Hand-over note after the visit to a home and garden chain.

They want a four-sided glazed candle lantern with a door and a carrying handle, for tables, porches and gardens. It is sold empty, in matt black. They expect to take 50,000 a year at a shelf price of about 20 euros, so our packed factory cost has to stay under 6 euros.

What they asked for:

- It takes a pillar candle 75 mm in diameter and 100 mm high, weighing up to 5 N, put in through the door.
- It ships in their standard carton, 140 x 140 mm and 280 mm high inside, fully assembled.
- Empty mass is at most 1.2 kg.
- People carry it and hang it up with the candle in it. The handle must bear four times the loaded weight without a lasting bend, and must stay where it is put.
- The door opens at least 120 degrees. One finger opens it, with a pull of 2 to 12 N, and it stays shut when the lantern is tipped or swung.
- It stands on a 10 degree slope without falling over, even with the door open.
- It stays outdoors in the evening. Rain falling at up to 30 degrees from the vertical must not drop through the top onto the candle.
- Wax that drips or spills must not reach the table, and the warm floor must not rest on it.
- A candle burns for hours at a time, so nothing may soften, smell or crack from the heat.
- A shop must be able to change a broken pane with hand tools.

They had returns on an earlier range because of rattling glass and doors that fell open. They will look at both first.

# The design

**What the candle and the carton leave us**

The candle needs a flat floor 75 mm across and a doorway wider than that. The carton allows 140 mm over everything that sticks out. I choose a body 120 mm square, with hinges and latch outside it: 126.7 mm over the latch and 123.9 mm over the hinges.

The roof lies 218 mm above the table. That leaves 106 mm between the top of a new candle and the underside of the roof.

The lantern should weigh about 1.0 kg. The handle load is then 4 x (10 + 5) = 60 N, or 30 N at each pivot.

**Four posts instead of a punched shell**

A body wrapped from one sheet would need few welds. But its four sides measure 4 x 120 x 208 mm, and four windows of 98 x 178 mm take 70% of that as scrap. At 6 euros that is the wrong place to spend steel.

So the frame is a folded base tray and a folded roof tray, joined by four angle posts with 11 mm legs. All are cold-rolled DC01. Base and posts are 0.8 mm; roof and cap are 1 mm, because the lantern hangs from them. The trays are notched and folded in progressive dies, the posts folded in a die. The posts lap over the tray corners from outside, where spot-weld electrodes reach both faces. The steel is powder coated after welding.

**A floor that catches wax**

The base walls stand 15 mm high, with their corner seams closed to 0.1 mm so that the coat fills them. A deep-drawn tray would be tight, but its round corners would not lie in the square posts and would cost weld lap.

Under the floor sits a plinth 108 mm square and 10 mm high, which keeps the warm floor off the table. The centre of mass is about 125 mm up, and the open door moves it up to 12 mm sideways. The lantern therefore tips at atan((54 - 12)/125), about 19 degrees. A plinth under about 68 mm wide would fail at 10 degrees.

**Letting heat out and keeping rain off**

The roof has a 56 mm square vent. A cap 77 mm square stands with its top 20 mm above the roof, and its 7 mm skirt leaves 13 mm open. That gives the gas 4 x 77 x 13 = 4,000 mm² against 2,900 mm² in the vent.

Over a plain edge, water standing on the roof would run in and drip on the candle, which reaches 9.5 mm beyond the vent's sides. So the vent's edge is turned up into a lip. Still water lies at most about 1.41 x 2.7 = 3.8 mm deep on a level coat that it wets, and the lip is 4 mm high. The 15 mm left between lip and cap pass as much gas as the vent. At a corner radius of 1.5 mm the lip would tear. At 16 mm its edge stretches from a radius of 12.6 to 16.5 mm, by 31%.

Rain clears the skirt and reaches the lip only beyond atan(9.5/9) = 47 degrees. Without the skirt it would be atan(9.5/15) = 32 degrees, too close to the 30 asked for.

Air enters through the 2 mm gap round the door, about 1,090 mm². An 80 W flame burns some 22 cm³ of air a second, which is 2 cm/s through that gap, so no other inlet is needed.

**Hanging 60 N from a cap**

A fixed hoop would make the lantern 314 mm high, too tall for the carton. The handle therefore folds, and its grip comes to rest on the roof at 105 degrees to either side. Folded, the lantern is 250 mm high.

The handle is 5 mm S235 wire, 85 mm between leg centres, with flattened and pierced ends. The load bends the grip by at most 60 x 85/4 = 1,275 N mm, or 104 MPa. The legs are bent 1 degree past square, so the eyes press on the ears with an estimated 26 N. That adds 26 x 60 = 1,560 N mm, or 127 MPa. Even added together they make 231 MPa, under the wire's 235 MPa, and they never fully add, as they bend the grip's wire opposite ways; in 4 mm wire the sum would be about 305 MPa. The friction, some 55 N mm, holds the wire's own 13 N mm and the grip's 9 N mm wherever the handle is put.

Shouldered rivets join the eyes to two 1.5 mm ears on the cap's skirt. Two Z-shaped strips, 7 x 1.5 mm, carry the cap. Their feet lie under the roof, so lifting presses them against the vent's edge; at their heads the welds take the pull.

**A door that opens past its post**

A hinge pin hidden 2 mm behind the face, in the middle of the gap, would let the rounded edge of the stile hit the post at about 68 degrees. I put the axis in front of the gap instead, and the door swings 196 degrees.

Pivots in the roof and base would trap the door during frame welding. Two small butt hinges can be welded on last, with the door held in a jig, so the hinge-side gap takes up the errors of frame and door.

The door is 94 x 174 mm: two roll-formed stiles with two stamped rails welded behind them. The doorway is 98 x 178 mm.

**One strip for latch, pull and stop**

A turning hook needs a pivot and can rattle. A single clip of 0.4 mm hard 301 stainless does the whole job. It is welded to the free stile, crosses the post and loops round its corner. Its nose snaps behind a 0.5 mm rib pressed into that post, its flat stops the door from going inward, and its loop is the finger pull. I estimate 6 N to open, and 3.0 to 9.4 N over the tolerances.

**Glass that goes in last**

Panes are bought float glass, 2 mm thick. At 3 mm the glass would add 207 g and take the lantern just over 1.2 kg. Glue would make a pane hard to change and dislikes the heat, so soft steel tabs hold the glass.

The inside is 206 mm high, but the diagonal of a window is only 203 mm, so a full-height pane would not pass through it, however far it leaned. The fixed panes are 197 mm high and pass through leaning at 28 degrees. Hooks reach down from the roof to hold their tops.

**Order of assembly**

1. Weld the lower tabs and plinth to the base.
2. Weld the hooks and supports under the roof and the ears to the cap, then the cap onto the supports. The supports' feet are too wide to pass through the vent with the cap already on.
3. Hold base and roof in a jig and weld the posts on from outside. Then weld the corners shut, the base's from below and the roof's from above.
4. Pin the hinges, build the door, and weld it on.
5. Coat with the tabs open, then work the hinges free.
6. Spring the separately coated handle over the ears and rivet it, then screw the grip round it.
7. Open the door wide. Fit the door pane, then the back pane through the empty right side, then the side panes through the doorway. Close each pane's tabs as soon as it stands.

**Check against the brief**

- Candle: met. The floor is clear for 79 mm between the tab feet, and the doorway for about 89 mm with the door at a right angle.
- Carton: met, 126.7 x 131.9 x 250 mm. The grip, folded to the back, overhangs the body by 58 + 10 - 60 = 8 mm, which adds to the 123.9 mm over the hinges.
- Mass: met, about 1.0 kg.
- Handle load: the wire passes by sum. The whole path through cap and roof is to be tested at 60 N.
- Handle stays put: to be tested.
- Door angle: met, 196 degrees.
- Latch pull and staying shut: to be tested. A lantern of 10 N slides at about 4 N, so at 6 N one finger alone won't open it. The buyer must be asked whether the other hand may steady it; if not, the rib has to be lower and the tolerances closer, to keep the pull between 2 and 4 N.
- Slope: met, about 19 degrees.
- Rain: met at the vent for falling drops, up to 47 degrees. Not shown for water standing on a level roof: 3.8 mm against a lip of 4 mm is too close, as a coat that sheds water holds it deeper. The depth has to be measured on the real coat and the lip raised to suit, with wider corners so that it doesn't tear. The folds would leave a notch of about 1.8 mm open at each corner of the roof, so weld fills it up to the post. The top as a whole is to be tested, level and on the slope.
- Wax: drips are held. A spilt pool would leave through a pinhole of about 0.6 mm at the foot of each folded corner, so a dot of weld 1.4 mm square covers each one. It is laid from below before coating, flush inside, where the corner of a pane comes within 0.3 mm. The tray must be tested with hot wax; the four welds add to the cost.
- Floor off the table: met, 10 mm.
- Heat: no plastic part, glue or solder is used, and the powder is a heat-resisting grade. Long burning is to be tested, above all for the coat on cap and supports and for cracks in the float glass, which bears only some 40 K between the middle and the edge of a pane; if it cracks, the panes must be toughened. The fixed panes stand on the floor with no room below, but have 0.8 mm above and 0.7 mm at each side. Cap and raised handle get hot. Someone will carry the lantern lit, so the handle has a grip of black-stained beech, 20 mm thick and 70 mm long. It is in two halves screwed together round the coated wire, as a whole one cannot pass the flattened ends. It must be tested for heat and smell over hours of burning, handle up and folded.
- Changing a pane: met. The tabs are prised up, though the coat may craze on the door's tabs, and a side pane has to come out before the back one.
- Rattle: to be tested on finished lanterns.
- Cost: not costed, so the 6 euros are not shown; the packed cost must be worked out before release. Posts instead of a punched shell, thin sheet, one clip as latch and plain rectangular panes serve it; the grip adds to it.

Two more points stay open. The open door stops only leaf on leaf, and about 6 N at the latch beyond that bends stile or leaf if the lantern is held fast: the door needs a stronger stop, which isn't in the model yet. The latch will also in time rub the coat off its rib, which then rusts outdoors; the latch post needs a stainless steel, unless the buyer accepts the rust.

design.py (build123d, millimetres) builds the pieces and their assembly, and ends with product, the parts list, where each made piece names the folder of its shop programs. Its other words: bodies: what moves as one, the first standing still; joins: how the copies of a body hold; joints: a tree, each at 0 in the pose drawn; holds_by: the pair that keeps a setting, or hand, or load; stops: copies that meet at the end of a range; order: each copy with the way it comes from, and how far; show: about six seconds of the product at work; bends: pressed aside as the other moves; carries: the load of its use; yearly: how many are made in a year; spec: the ratings, loads, sizes and flows of such a product; turn: leaves its place by turning.

FILE: design.py
"""Square candle lantern: a spot-welded sheet-steel frame, four panes, a latched door and a folding handle."""
from math import asin, atan, degrees, radians

from build123d import *


# Frame
WIDTH = 120  # over the posts
SHEET = 0.8
BEND_R = 0.6  # inside radius of the frame's folds
ROOF_SHEET = 1  # roof and cap are thicker, as the lantern hangs from them
ROOF_R = 0.8
POST_LEG = 11
POST_LENGTH = 208
RIM = 15  # base wall and roof skirt
PLINTH_SIDE = 108
PLINTH_HEIGHT = 10
PLINTH_WINDOW = 80  # leaves a flange for the welds
WINDOW_R = 1.5
VENT = 56
VENT_R = 16  # the lip would tear round a tight corner
VENT_LIP = 4  # above the roof; keeps standing water off the candle
WELD_R = 0.8  # the corner welds are drawn just clear of the radius inside the post
SEAM = 0.2  # at the closed corners of cap and plinth
BASE_SEAM = 0.1  # the coat fills it, so that the tray keeps drips of wax
FOLD = SHEET + BEND_R
CLOSED = (BEND_R - SEAM, FOLD)  # how far the side walls, and the front and back walls, reach past their folds
BASE_CLOSED = (BEND_R - BASE_SEAM, FOLD - BEND_R)  # these stop short of the radius inside the post
TRAY_SIDE = WIDTH - 2 * SHEET
INSIDE = TRAY_SIDE / 2 - ROOF_SHEET  # the panes lie against the roof's skirts
FLOOR_Z = PLINTH_HEIGHT + SHEET
ROOF_Z = PLINTH_HEIGHT + POST_LENGTH
MIDDLE_Z = PLINTH_HEIGHT + POST_LENGTH / 2

# Cap, supports and ears
CAP_SIDE = 77
CAP_SKIRT = 7
CAP_CLOSED = (ROOF_R - SEAM, ROOF_SHEET + ROOF_R)
CAP_RISE = 20  # roof to the top of the cap
STRIP = 1.5  # supports and ears
STRIP_R = 1.2
SUPPORT_WIDTH = 7
SUPPORT_FOOT = 28  # under the roof, out toward its skirt; two welds
SUPPORT_HEAD = 15  # under the cap
EAR_WIDTH = 10
PIVOT_RISE = 5.5  # top of the cap to the rivets
EAR_HOLE = 3.2  # takes a 3 mm rivet when coated
EAR_CORNER = 0.8
EAR_LENGTH = PIVOT_RISE + CAP_SKIRT  # rivet to the lower end
CAP_Z = ROOF_Z + CAP_RISE
PIVOT_Z = CAP_Z + PIVOT_RISE
SUPPORT_X = VENT / 2 - STRIP_R - STRIP / 2

# Pips for the projection welds of ears and hinge leaves, two on each; they collapse in the weld
PIP_TOP = 1.8
PIP_HEIGHT = 0.4
PIP_EDGE = 2.8  # from the end of the lap
EAR_PIPS = [(EAR_LENGTH - PIP_EDGE, way * EAR_WIDTH / 4) for way in (-1, 1)]

# Handle and rivets
WIRE = 5
HANDLE_RISE = 60  # rivets to the middle of the grip
HANDLE_R = 7.5
FLAT_THICK = 0.4 * WIRE
FLAT_WIDTH = 1.96 * WIRE
FLAT_LENGTH = 9
FLAT_R = 0.6  # the wire former can't trim the end round: its corners are only tumbled
FLAT_BLEND = 1.2 * WIRE
FLAT_END = FLAT_WIDTH / 2  # rivet to the end of the flat
HANDLE_HOLE = 4.8
HANDLE_PRELOAD = 1  # degrees that each leg is bent further in: the eyes press on the ears, and the handle stays where it is put
FLAT_X = CAP_SIDE / 2 + STRIP
LEG_X = FLAT_X + WIRE / 2
RIVET_D = 3
SHOULDER_D = 4.5
SHOULDER = FLAT_THICK + 0.3  # leaves the coated eye free under the head
RIVET_HEAD_D = 7.5
RIVET_HEAD_H = 2
RIVET_BORE = 2
RIVET_BORE_DEPTH = 1  # below the ear's face
RIVET_ROLL_D = 5
RIVET_ROLL_H = 0.6
RIVET_ROLL_R = 0.5
RIVET_GRIP = STRIP + SHOULDER
RIVET_DOME_R = (RIVET_HEAD_D**2 / 4 + RIVET_HEAD_H**2) / (2 * RIVET_HEAD_H)

# Grip: two wooden halves, pulled onto the wire by a screw on each side of it
GRIP_D = 20
GRIP_LENGTH = 2 * (LEG_X - HANDLE_R)  # the handle's bends keep it in place
GRIP_BORE = WIRE + 0.1  # just under the coated wire, so that the halves clamp it
GRIP_GAP = 0.4  # between the halves
GRIP_EDGE = 1.5
GRIP_SEAT = 4  # middle of the grip to the underside of a screw's head
SCREW_OUT = 5.5  # wire to screw, middle to middle
SCREW_D = 2.5
SCREW_CORE = 1.8
SCREW_LENGTH = 10
SCREW_HEAD_D = 5
SCREW_HEAD_H = 1.8
SCREW_ROOM = 0.3  # round shank and head, and beyond the tip

# Door
GAP = 2
DOOR_FACE = 10
STILE_DEPTH = 5
RAIL_DEPTH = 3.6
DOOR_WIDTH = WIDTH - 2 * (POST_LEG + GAP)
DOOR_HEIGHT = POST_LENGTH - 2 * (RIM + GAP)
RAIL_LENGTH = DOOR_WIDTH - 2 * FOLD
RAIL_TAB_PITCH = 50  # two glass tabs on each rail
RAIL_TAB_WIDTH = 8
RAIL_TAB_LENGTH = 4.5
RAIL_TAB_FOLD = 105
FRONT_Y = -WIDTH / 2

# Hinges
HINGE_LENGTH = 19
HINGE_PITCH = 74
POST_LEAF = 10  # pin to the edge of the leaf
DOOR_LEAF = 8
KNUCKLE = 9  # the middle one
KNUCKLE_PLAY = 0.3  # at each end of it
KNUCKLE_BORE = 2.3
KNUCKLE_CURL = 295
PIN_D = 2
PIN_HEAD_D = 3.2
PIN_HEAD_H = 0.6
PIN_HEAD_R = 0.3
PIN_KNURL_D = 2.4  # bites into the top knuckle
PIN_KNURL = 3.5
PIN_POINT = 0.4
LEAF_PIP_PITCH = 11
OUTER_KNUCKLE = (HINGE_LENGTH - KNUCKLE) / 2 - KNUCKLE_PLAY
POST_KNUCKLES = [(0, KNUCKLE)]  # middle and length along the pin
DOOR_KNUCKLES = [(way * (HINGE_LENGTH - OUTER_KNUCKLE) / 2, OUTER_KNUCKLE) for way in (-1, 1)]
KNUCKLE_R = KNUCKLE_BORE / 2 + SHEET
LEAF_SETBACK = KNUCKLE_R + KNUCKLE_PLAY
HINGE_X = -(DOOR_WIDTH + GAP) / 2
HINGE_Y = FRONT_Y - KNUCKLE_R
HINGE_ZS = (MIDDLE_Z - HINGE_PITCH / 2, MIDDLE_Z + HINGE_PITCH / 2)

# Latch
LATCH_THICK = 0.4  # hard-rolled strip that can be spot welded
LATCH_WIDTH = 18
LATCH_LAP = 9  # on the stile
LATCH_R = 4.2  # outside of the loop; it carries the nose over the rib before the door lands
LATCH_OUT = 6.7  # the loop stands so far beyond the post
NOSE_R = 2  # the loop's end turns in to a nose
NOSE_TURN = 150
NOSE_TAIL = 0.8
LATCH_BITE = 0.3  # drawn free: the side of the post presses the nose aside by this much; the coats make up for the hinges' play
RIB_HEIGHT = 0.5  # on the side of the latch post, inside the loop; the nose snaps over it and lets go at about 6 N
RIB_TOP = (1.2, 12)
RIB_Y = 3.4  # from the face of the post
LATCH_X = WIDTH / 2 + LATCH_OUT - LATCH_R
LATCH_FLAT = LATCH_X - DOOR_WIDTH / 2 + LATCH_LAP
LATCH_BACK = LATCH_OUT - LATCH_R - NOSE_R + LATCH_BITE  # straight between loop and nose

# Glass and its tabs
GLASS = 2
ARRIS = 0.5
PANE_HEIGHT = 197
BACK_PANE_WIDTH = 115
SIDE_PANE_WIDTH = 113  # butts against the back pane
DOOR_PANE = (91, 171)
PANE_ROOM = 0.8  # above a fixed pane
THIN = 0.5  # strip of the welded tabs
TAB_WIDTH = 10
TAB_LIP = 4.5
TAB_ROOT_R = 1  # the tab is closed about this bend, which is wide enough for the coat to bear it
TAB_R = 0.3  # at the step of an upper tab
TAB_PITCH = 42  # two upper tabs and one lower tab for each fixed pane
LOWER_OPEN = 35  # lean until the pane is in
UPPER_OPEN = 50
LOWER_ROOM = 0.6  # between the pane and the heel of its lower tab, for the coat and thick glass
LOWER_SHUT = degrees(atan(LOWER_ROOM / (TAB_LIP - TAB_ROOT_R - THIN)))  # the lip leans over to the pane
LOWER_FOOT = 16  # each foot leaves 14 or more clear of the open tab for the electrode
UPPER_FOOT = 25
UPPER_STEP = GLASS - 0.2  # the arm hangs just clear of the skirt when the lip lies on the pane
UPPER_ARM = ROOF_Z - ROOF_SHEET - FLOOR_Z - PANE_HEIGHT - PANE_ROOM  # roof to the underside of the step


def bent(points, thickness, radius):
    """Section of a strip, folded at the inner points of its middle line."""
    with BuildSketch() as section:
        with BuildLine():
            FilletPolyline(*points, radius=radius + thickness / 2)
        trace(line_width=thickness)
    return section.sketch


def formed(start, heading, runs, thickness):
    """Section of a strip from its middle line: runs are straight lengths, or (inside radius, angle) of a bend to the left."""
    with BuildSketch() as section:
        with BuildLine():
            for run in runs:
                if isinstance(run, tuple):
                    edge = JernArc(start, heading, run[0] + thickness / 2, run[1])
                else:
                    edge = PolarLine(start, run, direction=heading)
                start, heading = edge @ 1, edge % 1
        trace(line_width=thickness)
    return section.sketch


def embossed(piece, planes, top, height, thickness):
    """A flat top with walls at 45 degrees, pressed out of the sheet toward each plane's z."""
    with BuildPart() as formed_piece:
        add(piece)
        for depth, mode in ((0, Mode.ADD), (thickness, Mode.SUBTRACT)):
            for plane in planes:
                extrude(plane.offset(height - depth).location * top, amount=-height, taper=-45, mode=mode)
    return formed_piece.part


def angle(leg_x, leg_y):
    """Section of a folded angle with its heel at the origin."""
    return bent([(leg_x, SHEET / 2), (SHEET / 2, SHEET / 2), (SHEET / 2, leg_y)], SHEET, BEND_R)


def tray(side, height, wings=(0, 0), sheet=SHEET, radius=BEND_R):
    """A square floor on z = 0 with four walls folded up; wings lengthen the walls to close the corners."""
    wall, fold = (side - sheet) / 2, sheet + radius
    channel = bent([(-wall, height), (-wall, sheet / 2), (wall, sheet / 2), (wall, height)], sheet, radius)
    with BuildPart() as piece:
        for plane, wing in zip((Plane.XZ, Plane.YZ), wings):
            with BuildSketch(plane):
                add(channel)
            extrude(amount=side / 2 - fold, both=True)
            if wing:
                with BuildSketch(plane), Locations((-wall, fold), (wall, fold)):
                    Rectangle(sheet, height - fold, align=(Align.CENTER, Align.MIN))
                extrude(amount=side / 2 - fold + wing, both=True)
    return piece.part


def corner_welds(fold):
    """Filler in the notches that the folds leave at a tray's corners; it is laid once the posts are on."""
    with BuildPart() as welds:
        with BuildSketch():
            RectangleRounded(TRAY_SIDE, TRAY_SIDE, WELD_R)
            Rectangle(TRAY_SIDE - 2 * fold, TRAY_SIDE, mode=Mode.SUBTRACT)
            Rectangle(TRAY_SIDE, TRAY_SIDE - 2 * fold, mode=Mode.SUBTRACT)
        extrude(amount=fold)
    return welds.part


def make_base():
    with BuildPart() as base:
        add(tray(TRAY_SIDE, RIM, BASE_CLOSED))
        add(corner_welds(FOLD))
    return base.part


def make_plinth():
    with BuildPart() as plinth:
        add(tray(PLINTH_SIDE, PLINTH_HEIGHT, CLOSED))  # open underneath
        with BuildSketch():
            RectangleRounded(PLINTH_WINDOW, PLINTH_WINDOW, WINDOW_R)
        extrude(amount=SHEET, mode=Mode.SUBTRACT)
    return plinth.part


def make_cap():
    return tray(CAP_SIDE, CAP_SKIRT, CAP_CLOSED, ROOF_SHEET, ROOF_R)


def make_roof():
    """The vent's edge is turned outward into a lip, built from four alike quarters: a straight side and a round corner."""
    fold, middle, straight = ROOF_SHEET + ROOF_R, ROOF_SHEET / 2, VENT / 2 - VENT_R
    edge = VENT / 2 + middle
    lip = bent([(edge + 2 * fold, middle), (edge, middle), (edge, -VENT_LIP)], ROOF_SHEET, ROOF_R)
    with BuildPart() as quarter:
        with BuildSketch(Plane.XZ):
            add(lip)
        extrude(amount=straight, both=True)
        with BuildSketch(Plane.XZ.offset(straight)):
            add(lip)
        revolve(axis=Axis((straight, -straight, 0), (0, 0, -1)), revolution_arc=90)
    with BuildPart() as roof:
        add(tray(TRAY_SIDE, RIM, sheet=ROOF_SHEET, radius=ROOF_R))
        with BuildSketch():
            RectangleRounded(VENT + 3 * fold, VENT + 3 * fold, VENT_R + 1.5 * fold)  # the quarters overlap this edge
        extrude(amount=ROOF_SHEET, mode=Mode.SUBTRACT)
        for turn in (0, 90, 180, 270):
            add(Rot(0, 0, turn) * quarter.part)
        add(corner_welds(fold))
    return roof.part


def make_post():
    with BuildPart() as post:
        with BuildSketch():
            add(angle(POST_LEG, POST_LEG))
        extrude(amount=POST_LENGTH)
    return post.part


def make_latch_post():
    """A post with a rib for the latch at mid height."""
    side = Plane((RIB_Y, 0, POST_LENGTH / 2), x_dir=(1, 0, 0), z_dir=(0, -1, 0))
    return embossed(make_post(), [side], Rectangle(*RIB_TOP, mode=Mode.PRIVATE), RIB_HEIGHT, SHEET)


def make_support():
    """A Z: its foot lies under the roof, its head under the cap."""
    low, high = STRIP / 2, CAP_RISE + STRIP / 2
    with BuildPart() as support:
        with BuildSketch(Plane.XZ):
            add(bent([(SUPPORT_FOOT, low), (0, low), (0, high), (-SUPPORT_HEAD, high)], STRIP, STRIP_R))
        extrude(amount=SUPPORT_WIDTH / 2, both=True)
    return support.part


def make_ear():
    with BuildPart() as ear:
        with BuildSketch() as outline:
            Rectangle(EAR_LENGTH, EAR_WIDTH, align=(Align.MIN, Align.CENTER))
            fillet(outline.vertices().group_by(Axis.X)[-1], EAR_CORNER)
            Circle(EAR_WIDTH / 2)
            Circle(EAR_HOLE / 2, mode=Mode.SUBTRACT)
        extrude(amount=STRIP)
    return ear.part


def make_handle():
    """Bent wire; the ends are pressed flat to the inner side and pierced on the x axis."""
    flat_top = FLAT_LENGTH - FLAT_END
    neck = flat_top + FLAT_BLEND
    with BuildPart() as handle:
        with BuildSketch(Plane.YZ.offset(FLAT_X)) as eye:
            with Locations((0, flat_top)):
                Rectangle(FLAT_WIDTH, FLAT_LENGTH, align=(Align.CENTER, Align.MAX))
            fillet(eye.vertices().group_by(Axis.Y)[0], FLAT_R)
            Circle(HANDLE_HOLE / 2, mode=Mode.SUBTRACT)
        extrude(amount=FLAT_THICK)
        with BuildSketch(Plane.XY.offset(flat_top)), Locations((FLAT_X + FLAT_THICK / 2, 0)):
            Rectangle(FLAT_THICK, FLAT_WIDTH)
        with BuildSketch(Plane.XY.offset(neck)), Locations((LEG_X, 0)):
            Circle(WIRE / 2)
        loft()
        with BuildLine(Plane.XZ):
            FilletPolyline((LEG_X, neck), (LEG_X, HANDLE_RISE), (0, HANDLE_RISE), radius=HANDLE_R)
        with BuildSketch(Plane.XY.offset(neck)), Locations((LEG_X, 0)):
            Circle(WIRE / 2)
        sweep()
        mirror(about=Plane.YZ)
    return handle.part


def rivet(length, bore_depth):
    """Semi-tubular shoulder rivet as headed: the dome stands on z = 0, the shank points down."""
    with BuildPart() as piece:
        with BuildSketch(Plane.XZ):
            with BuildLine():
                Polyline((0, RIVET_HEAD_H), (0, bore_depth - length), (RIVET_BORE / 2, bore_depth - length), (RIVET_BORE / 2, -length),
                         (RIVET_D / 2, -length), (RIVET_D / 2, -SHOULDER), (SHOULDER_D / 2, -SHOULDER), (SHOULDER_D / 2, 0), (RIVET_HEAD_D / 2, 0))
                RadiusArc((0, RIVET_HEAD_H), (RIVET_HEAD_D / 2, 0), RIVET_DOME_R)
            make_face()
        revolve(axis=Axis.Z)
    return piece.part


def make_rivet():
    """As set, with its tail rolled over the ear."""
    with BuildPart() as piece:
        add(rivet(RIVET_GRIP, RIVET_BORE_DEPTH))
        with BuildSketch(Plane.XZ) as roll:
            with Locations((RIVET_BORE / 2, -RIVET_GRIP)):
                Rectangle((RIVET_ROLL_D - RIVET_BORE) / 2, RIVET_ROLL_H, align=(Align.MIN, Align.MAX))
            fillet(roll.vertices().group_by(Axis.Y)[0], RIVET_ROLL_R)
        revolve(axis=Axis.Z)
    return piece.part


def make_grip_half():
    """The front half, along x about the wire. Both halves are alike: each takes the head of one screw and the thread of the other."""
    with BuildPart() as grip_half:
        with BuildSketch(Plane.YZ.offset(-GRIP_LENGTH / 2)):
            Circle(GRIP_D / 2)
        extrude(amount=GRIP_LENGTH)
        chamfer(grip_half.edges().filter_by(GeomType.CIRCLE), GRIP_EDGE)
        with BuildSketch(Plane.YZ):
            Circle(GRIP_BORE / 2)
            with Locations((-GRIP_GAP / 2, 0)):
                Rectangle(GRIP_D, 2 * GRIP_D, align=(Align.MIN, Align.CENTER))
        extrude(amount=GRIP_LENGTH, both=True, mode=Mode.SUBTRACT)
        for start, z, d, length in ((0, SCREW_OUT, SCREW_D + SCREW_ROOM, GRIP_D),
                                    (GRIP_SEAT, SCREW_OUT, SCREW_HEAD_D + SCREW_ROOM, GRIP_D),
                                    (0, -SCREW_OUT, SCREW_CORE, SCREW_LENGTH - GRIP_SEAT + SCREW_ROOM)):
            with BuildSketch(Plane.XZ.offset(start)), Locations((0, z)):
                Circle(d / 2)
            extrude(amount=length, mode=Mode.SUBTRACT)
    return grip_half.part


def make_grip_screw():
    """The head stands on z = 0; in the far half the thread is drawn at its core."""
    with BuildPart() as screw:
        for d, length in ((SCREW_HEAD_D, SCREW_HEAD_H), (SCREW_D, -GRIP_SEAT), (SCREW_CORE, -SCREW_LENGTH)):
            with BuildSketch():
                Circle(d / 2)
            extrude(amount=length)
    return screw.part


def make_stile():
    with BuildPart() as stile:
        with BuildSketch():
            add(angle(DOOR_FACE, STILE_DEPTH))
        extrude(amount=DOOR_HEIGHT / 2, both=True)
    return stile.part


def rail(fold, tab_length):
    """An angle along x, its face on y = 0; the two glass tabs on the edge of its flange are folded up by this angle."""
    with BuildPart() as piece:
        with BuildSketch(Plane.YZ):
            add(angle(RAIL_DEPTH, DOOR_FACE))
        extrude(amount=RAIL_LENGTH / 2, both=True)
        for x in (-RAIL_TAB_PITCH / 2, RAIL_TAB_PITCH / 2):
            with BuildSketch(Plane.YZ.offset(x)):
                with BuildLine():
                    root = (RAIL_DEPTH, SHEET / 2)
                    if fold:
                        root = JernArc(root, (1, 0), BEND_R + SHEET / 2, fold) @ 1
                    PolarLine(root, tab_length, fold)
                trace(line_width=SHEET)
            extrude(amount=RAIL_TAB_WIDTH / 2, both=True)
    return piece.part


def make_rail():
    return rail(RAIL_TAB_FOLD, RAIL_TAB_LENGTH)


def leaf(reach, knuckles):
    """A hinge leaf about the z axis; knuckles are (middle, length) along the pin."""
    with BuildPart() as piece:
        with BuildSketch(), Locations((-reach, KNUCKLE_R)):
            Rectangle(reach - LEAF_SETBACK, SHEET, align=(Align.MIN, Align.MAX))
        extrude(amount=HINGE_LENGTH / 2, both=True)
        for z, length in knuckles:
            with BuildSketch(Plane.XY.offset(z)):
                add(formed((-LEAF_SETBACK, KNUCKLE_R - SHEET / 2), (1, 0), [LEAF_SETBACK, (KNUCKLE_BORE / 2, -KNUCKLE_CURL)], SHEET))
            extrude(amount=length / 2, both=True)
    return piece.part


def make_post_leaf():
    return leaf(POST_LEAF, POST_KNUCKLES)


def make_door_leaf():
    return leaf(DOOR_LEAF, DOOR_KNUCKLES)


def make_hinge_pin():
    """Headed, knurled under the head and pointed."""
    with BuildPart() as pin:
        with BuildSketch(Plane.XY.offset(HINGE_LENGTH / 2)):
            Circle(PIN_HEAD_D / 2)
        extrude(amount=PIN_HEAD_H)
        fillet(pin.edges().sort_by(Axis.Z)[-1], PIN_HEAD_R)
        for d, length in ((PIN_KNURL_D, PIN_KNURL), (PIN_D, HINGE_LENGTH)):
            with BuildSketch(Plane.XY.offset(HINGE_LENGTH / 2)):
                Circle(d / 2)
            extrude(amount=-length)
        chamfer(pin.edges().sort_by(Axis.Z)[0], PIN_POINT)
    return pin.part


def make_latch():
    """The flat comes from -x and loops about the origin; its end turns in to the nose."""
    runs = [LATCH_FLAT, (LATCH_R - LATCH_THICK, 180), LATCH_BACK, (NOSE_R - LATCH_THICK, NOSE_TURN), NOSE_TAIL]
    with BuildPart() as latch:
        with BuildSketch():
            add(formed((-LATCH_FLAT, LATCH_THICK / 2 - LATCH_R), (1, 0), runs, LATCH_THICK))
        extrude(amount=LATCH_WIDTH / 2, both=True)
    return latch.part


def tab_runs(foot, lean, arm, *rest):
    """The foot, the root bend and the arm, which leans back over the foot while the tab is open."""
    root = THIN + TAB_ROOT_R
    return [foot - root, (TAB_ROOT_R, -90 - lean), arm - root - radians(lean) * (TAB_ROOT_R + THIN / 2), *rest]


def lower_runs(lean):
    return tab_runs(LOWER_FOOT, lean, TAB_LIP)


def upper_runs(lean):
    """From under the roof down to the pane, a step over its edge, and a lip behind it."""
    corner = THIN + TAB_R
    return tab_runs(UPPER_FOOT, lean, UPPER_ARM - corner, (TAB_R, -90), UPPER_STEP - corner - TAB_R, (TAB_R, 90), TAB_LIP - TAB_R)


def tab(foot, runs):
    """The foot lies on z = 0, and the arm rises at y = 0."""
    with BuildPart() as piece:
        with BuildSketch(Plane.YZ):
            add(formed((foot, THIN / 2), (-1, 0), runs, THIN))
        extrude(amount=TAB_WIDTH / 2, both=True)
    return piece.part


def make_lower_tab():
    return tab(LOWER_FOOT, lower_runs(-LOWER_SHUT))


def make_upper_tab():
    return tab(UPPER_FOOT, upper_runs(0))

def pane(width, height):
    """Float glass with dulled edges, standing on z = 0 with its outer face on y = 0."""
    with BuildPart() as glass:
        Box(width, GLASS, height, align=(Align.CENTER, Align.MIN, Align.MIN))
        chamfer(glass.edges().filter_by(Axis.Y, reverse=True), ARRIS)
    return glass.part


def make_back_pane():
    return pane(BACK_PANE_WIDTH, PANE_HEIGHT)


def make_side_pane():
    return pane(SIDE_PANE_WIDTH, PANE_HEIGHT)


def make_door_pane():
    return pane(*DOOR_PANE)


if __name__ == "__main__":
    over, flip = Rot(180, 0, 0), Rot(0, 180, 0)
    right, back, left = (Rot(0, 0, turn) for turn in (90, 180, 270))
    sides, halves = (Rot(0, 0, 0), back), (Rot(0, 0, 0), over)
    grip = Pos(0, 0, PIVOT_Z + HANDLE_RISE)
    door = Pos(0, FRONT_Y, MIDDLE_Z)
    hinges = [Pos(HINGE_X, HINGE_Y, z) for z in HINGE_ZS]
    corner = Pos(-WIDTH / 2, FRONT_Y, PLINTH_HEIGHT)
    post, support, ear, set_rivet = make_post(), make_support(), make_ear(), make_rivet()
    grip_half, grip_screw = make_grip_half(), make_grip_screw()
    stile, door_rail, side_pane = make_stile(), make_rail(), make_side_pane()
    post_leaf, door_leaf, pin = make_post_leaf(), make_door_leaf(), make_hinge_pin()
    floor_tab, roof_tab = make_lower_tab(), make_upper_tab()
    assembly = Compound(children=[
        Pos(0, 0, PLINTH_HEIGHT) * make_base(),  # Base-1
        Pos(0, 0, PLINTH_HEIGHT) * over * make_plinth(),  # Plinth-1
        *[Rot(0, 0, turn) * corner * post for turn in (0, 180, 270)],  # Post
        right * corner * make_latch_post(),  # Latch post-1
        Pos(0, 0, ROOF_Z) * over * make_roof(),  # Roof-1
        *[side * Pos(SUPPORT_X, 0, ROOF_Z - ROOF_SHEET - STRIP) * support for side in sides],  # Support
        Pos(0, 0, CAP_Z) * over * make_cap(),  # Cap-1
        *[side * Pos(CAP_SIDE / 2, 0, PIVOT_Z) * Rot(0, 90, 0) * ear for side in sides],  # Ear
        Pos(0, 0, PIVOT_Z) * make_handle(),  # Handle-1
        *[side * Pos(FLAT_X + SHOULDER, 0, PIVOT_Z) * Rot(0, 90, 0) * set_rivet for side in sides],  # Rivet
        *[grip * half * grip_half for half in halves],  # Grip half
        *[grip * half * Pos(0, -GRIP_SEAT, SCREW_OUT) * Rot(90, 0, 0) * grip_screw for half in halves],  # Grip screw
        *[wall * Pos(0, GLASS + LOWER_ROOM - INSIDE, FLOOR_Z) * floor_tab for wall in (back, left, right)],  # Lower tab
        *[wall * Pos(x, GLASS - UPPER_STEP - INSIDE, ROOF_Z - ROOF_SHEET) * flip * roof_tab for wall in (back, left, right) for x in (-TAB_PITCH / 2, TAB_PITCH / 2)],  # Upper tab
        back * Pos(0, -INSIDE, FLOOR_Z) * make_back_pane(),  # Back pane-1
        *[Pos(0, -GLASS / 2, 0) * wall * Pos(0, -INSIDE, FLOOR_Z) * side_pane for wall in (left, right)],  # Side pane
        *[door * Rot(0, turn, 0) * Pos(-DOOR_WIDTH / 2, 0, 0) * stile for turn in (0, 180)],  # Stile
        *[door * Rot(0, turn, 0) * Pos(0, SHEET, -DOOR_HEIGHT / 2) * door_rail for turn in (0, 180)],  # Rail
        door * Pos(0, 2 * SHEET, SHEET - DOOR_HEIGHT / 2) * make_door_pane(),  # Door pane-1
        door * Pos(LATCH_X, LATCH_R - LATCH_THICK, 0) * make_latch(),  # Latch-1
        *[hinge * post_leaf for hinge in hinges],  # Post leaf
        *[hinge * flip * door_leaf for hinge in hinges],  # Door leaf
        *[hinge * pin for hinge in hinges],  # Hinge pin
    ])


def copies(name, count):
    return [f"{name}-{k + 1}" for k in range(count)]


def steel(folder, material="steel DC01", **more):
    return {"folder": folder, "material": material, "finish": "black paint", **more}  # matt, heat-resisting powder; paint on rivets and pins


def glass(width, height):
    return {"bought": f"float glass {width} x {height} x {GLASS}, edges dulled", "material": "glass", "finish": "clear", "grams": round(width * height * GLASS / 400)}


DOOR_SWING = 180 + 2 * degrees(atan(KNUCKLE_BORE / 2 / DOOR_LEAF))  # leaf on leaf
HANDLE_SWING = 90 + degrees(asin((PIVOT_Z - ROOF_Z - GRIP_D / 2) / HANDLE_RISE))  # grip on the roof
PANE_TILT = 28  # a pane leans so far to pass through an opening
HEEL_Y, HEEL_Z = INSIDE - GLASS - THIN - TAB_ROOT_R, FLOOR_Z + THIN + TAB_ROOT_R  # it turns at the heel of its lower tab
PANE_LIFT = RIM + 1
PANE_SHIFT = POST_LEG
POSTS = {"Post-1": (-1, -1), "Latch post-1": (1, -1), "Post-2": (1, 1), "Post-3": (-1, 1)}
DOOR = ["Door pane-1", *copies("Stile", 2), *copies("Rail", 2), *copies("Door leaf", 2), *copies("Hinge pin", 2), "Latch-1"]

product = {
    "name": "Candle lantern",
    "yearly": 50000,

    "pieces": {
        "Base": steel("base"), "Plinth": steel("plinth"), "Post": steel("post"), "Latch post": steel("latch_post"), "Roof": steel("roof"),
        "Support": steel("support"), "Cap": steel("cap"), "Ear": steel("ear", set=True),
        "Handle": steel("handle", "mild steel S235"),
        "Rivet": steel("rivet", "cold-heading steel C10C", set=True),
        "Grip half": {"folder": "grip_half", "material": "beech wood", "finish": "black stain"},
        "Grip screw": {"bought": f"pan-head wood screw {SCREW_D} x {SCREW_LENGTH}", "material": "stainless steel", "finish": "black oxide", "grams": 0.5},
        "Lower tab": steel("lower_tab", set=True), "Upper tab": steel("upper_tab", set=True),
        "Stile": steel("stile"), "Rail": steel("rail", set=True),
        "Latch": steel("latch", "stainless spring steel 301", flexible=True),
        "Post leaf": steel("post_leaf", set=True), "Door leaf": steel("door_leaf", set=True),
        "Hinge pin": steel("hinge_pin", "cold-heading steel C10C"),
        "Back pane": glass(BACK_PANE_WIDTH, PANE_HEIGHT), "Side pane": glass(SIDE_PANE_WIDTH, PANE_HEIGHT), "Door pane": glass(*DOOR_PANE),
    },
    "bodies": {
        "frame": ["Base-1"],
        "door": DOOR,
        "handle": ["Handle-1", *copies("Grip half", 2), *copies("Grip screw", 2)],
    },
    # The welds are spot welds through laps; on the narrow laps of ears and leaves they are projection welds, on the pips
    "joins": [
        *[[post, end, "weld"] for post in POSTS for end in ("Base-1", "Roof-1")],
        *[[piece, "Base-1", "weld"] for piece in ("Plinth-1", *copies("Lower tab", 3))],
        *[[piece, "Roof-1", "weld"] for piece in copies("Support", 2) + copies("Upper tab", 6)],
        *[[piece, "Cap-1", "weld"] for piece in copies("Support", 2) + copies("Ear", 2)],
        *[[stile, rail, "weld"] for stile in copies("Stile", 2) for rail in copies("Rail", 2)],
        *[[leaf, "Post-1", "weld"] for leaf in copies("Post leaf", 2)],
        *[[leaf, "Stile-1", "weld"] for leaf in copies("Door leaf", 2)],
        ["Latch-1", "Stile-2", "weld"],
        *[[f"Rivet-{k}", f"Ear-{k}", "stake"] for k in (1, 2)],
        *[[f"Grip screw-{k}", f"Grip half-{3 - k}", "press"] for k in (1, 2)],  # the thread bites into the far half
        *[[f"Hinge pin-{k}", f"Door leaf-{k}", "press"] for k in (1, 2)],
    ],
    "joints": [
        # The latch holds the door only when it is shut; once open it swings freely
        {"name": "door", "type": "hinge", "on": "frame", "moves": "door", "at": [HINGE_X, HINGE_Y, MIDDLE_Z], "axis": [0, 0, -1],
         "range": [0, DOOR_SWING], "holds_by": ["Latch-1", "Latch post-1"]},
        {"name": "handle", "type": "hinge", "on": "frame", "moves": "handle", "at": [0, 0, PIVOT_Z], "axis": [1, 0, 0],
         "range": [-HANDLE_SWING, HANDLE_SWING], "holds_by": ["Handle-1", "Ear-1"]},
    ],
    # Shut, the flat of the latch lands on the edge of the post's face, and its nose sits behind the rib.
    "stops": [
        {"joint": "door", "at": 0, "between": ["Latch-1", "Latch post-1"]},
        {"joint": "door", "at": DOOR_SWING, "between": ["Door leaf-1", "Post leaf-1"]},
        *[{"joint": "handle", "at": way * HANDLE_SWING, "between": [f"Grip half-{k}", "Roof-1"]} for k, way in ((1, 1), (2, -1))],
    ],
    "bends": [["Latch-1", "Latch post-1"]],
    "order": [
        {"put": ["Base-1"]},
        {"put": copies("Lower tab", 3), "from": [0, 0, 1], "travel": 30},
        {"put": ["Plinth-1"], "from": [0, 0, -1], "travel": 20},
        {"group": "top", "steps": [
            {"put": ["Roof-1"]},
            {"put": copies("Upper tab", 6), "from": [0, 0, -1], "travel": 30},
            {"put": copies("Support", 2), "from": [0, 0, -1], "travel": 40},
            {"group": "cap", "steps": [
                {"put": ["Cap-1"]},
                *[{"put": [f"Ear-{k}"], "from": [way, 0, 0], "travel": 20} for k, way in ((1, 1), (2, -1))]]},
            {"put": ["@cap"], "from": [0, 0, 1], "travel": 30}]},
        # A jig holds base and roof apart and square while the posts are laid on from outside.
        {"put": ["@top"], "from": [0, 0, 1], "travel": 30},
        *[{"put": [post], "from": [x, y, 0], "travel": 30} for post, (x, y) in POSTS.items()],
        # Each hinge is pinned on the bench and welded on whole; a V-groove in the door jig lines the two up.
        *[{"group": f"hinge {k}", "steps": [
            {"put": [f"Door leaf-{k}"]},
            {"put": [f"Post leaf-{k}"], "from": [-1, 0, 0], "travel": 20},
            {"put": [f"Hinge pin-{k}"], "from": [0, 0, 1], "travel": 25}]} for k in (1, 2)],
        {"group": "door", "steps": [
            {"put": ["Stile-1"]},
            {"put": copies("Rail", 2), "from": [0, 1, 0], "travel": 20},
            {"put": ["Stile-2"], "from": [0, -1, 0], "travel": 20},
            *[{"put": [piece], "from": [0, -1, 0], "travel": 20} for piece in ("@hinge 1", "@hinge 2", "Latch-1")]]},
        # The jig places the door by its latch, from the side of the latch post, while the post leaves are welded: the gap at the hinges takes up the errors.
        {"put": ["@door"], "path": [[1.3, 0, 0], [0, -30, 0]]},
        # Frame and door are coated here, with their tabs open, and the hinges are worked free.
        {"put": ["Handle-1"], "from": [0, 0, 1], "travel": 30},
        *[{"put": [f"Rivet-{k}"], "from": [way, 0, 0], "travel": 30} for k, way in ((1, 1), (2, -1))],
        *[{"put": [f"{piece}-{k}"], "from": [0, way, 0], "travel": 30} for piece in ("Grip half", "Grip screw") for k, way in ((1, -1), (2, 1))],
        # The lantern is glazed with its door wide open.
        {"put": ["Door pane-1"], "path": [[0, 20, 0], [0, 130, 0]]},
        # The fixed panes are taller than the openings: each goes in leaning and is stood up, and its tabs are pressed shut.
        {"put": ["Back pane-1"], "turn": {"at": [0, HEEL_Y, HEEL_Z], "axis": [1, 0, 0], "angle": PANE_TILT},
         "path": [[0, 0, PANE_LIFT], [0, -PANE_SHIFT, 0], [130, 0, 0]]},
        *[{"put": [f"Side pane-{k}"], "turn": {"at": [way * HEEL_Y, 0, HEEL_Z], "axis": [0, -way, 0], "angle": PANE_TILT},
           "path": [[0, 0, PANE_LIFT], [-PANE_SHIFT * way, 0, 0], [0, -130, 0]]} for k, way in ((1, -1), (2, 1))],
    ],
    "show": [
        {"move": {"handle": -HANDLE_SWING}, "seconds": 1.2},
        {"move": {"door": 120}, "seconds": 1.8},
        {"move": {"door": 0}, "seconds": 1.8},
        {"move": {"handle": 0}, "seconds": 1.2},
    ],
    "carries": [{"on": ["Base-1"], "newtons": 5}],  # a pillar candle of 75 x 100
    # The size is over latch, hinges and raised handle; the load is four times the weight with a candle.
    "spec": {"size": [WIDTH + LATCH_OUT, WIDTH + 2 * KNUCKLE_R, PIVOT_Z + HANDLE_RISE + GRIP_D / 2], "grams": 1030,
             "loads": [{"on": "Handle-1", "newtons": 60, "way": [0, 0, 1], "at": [0, 0, PIVOT_Z + HANDLE_RISE]}]},
}
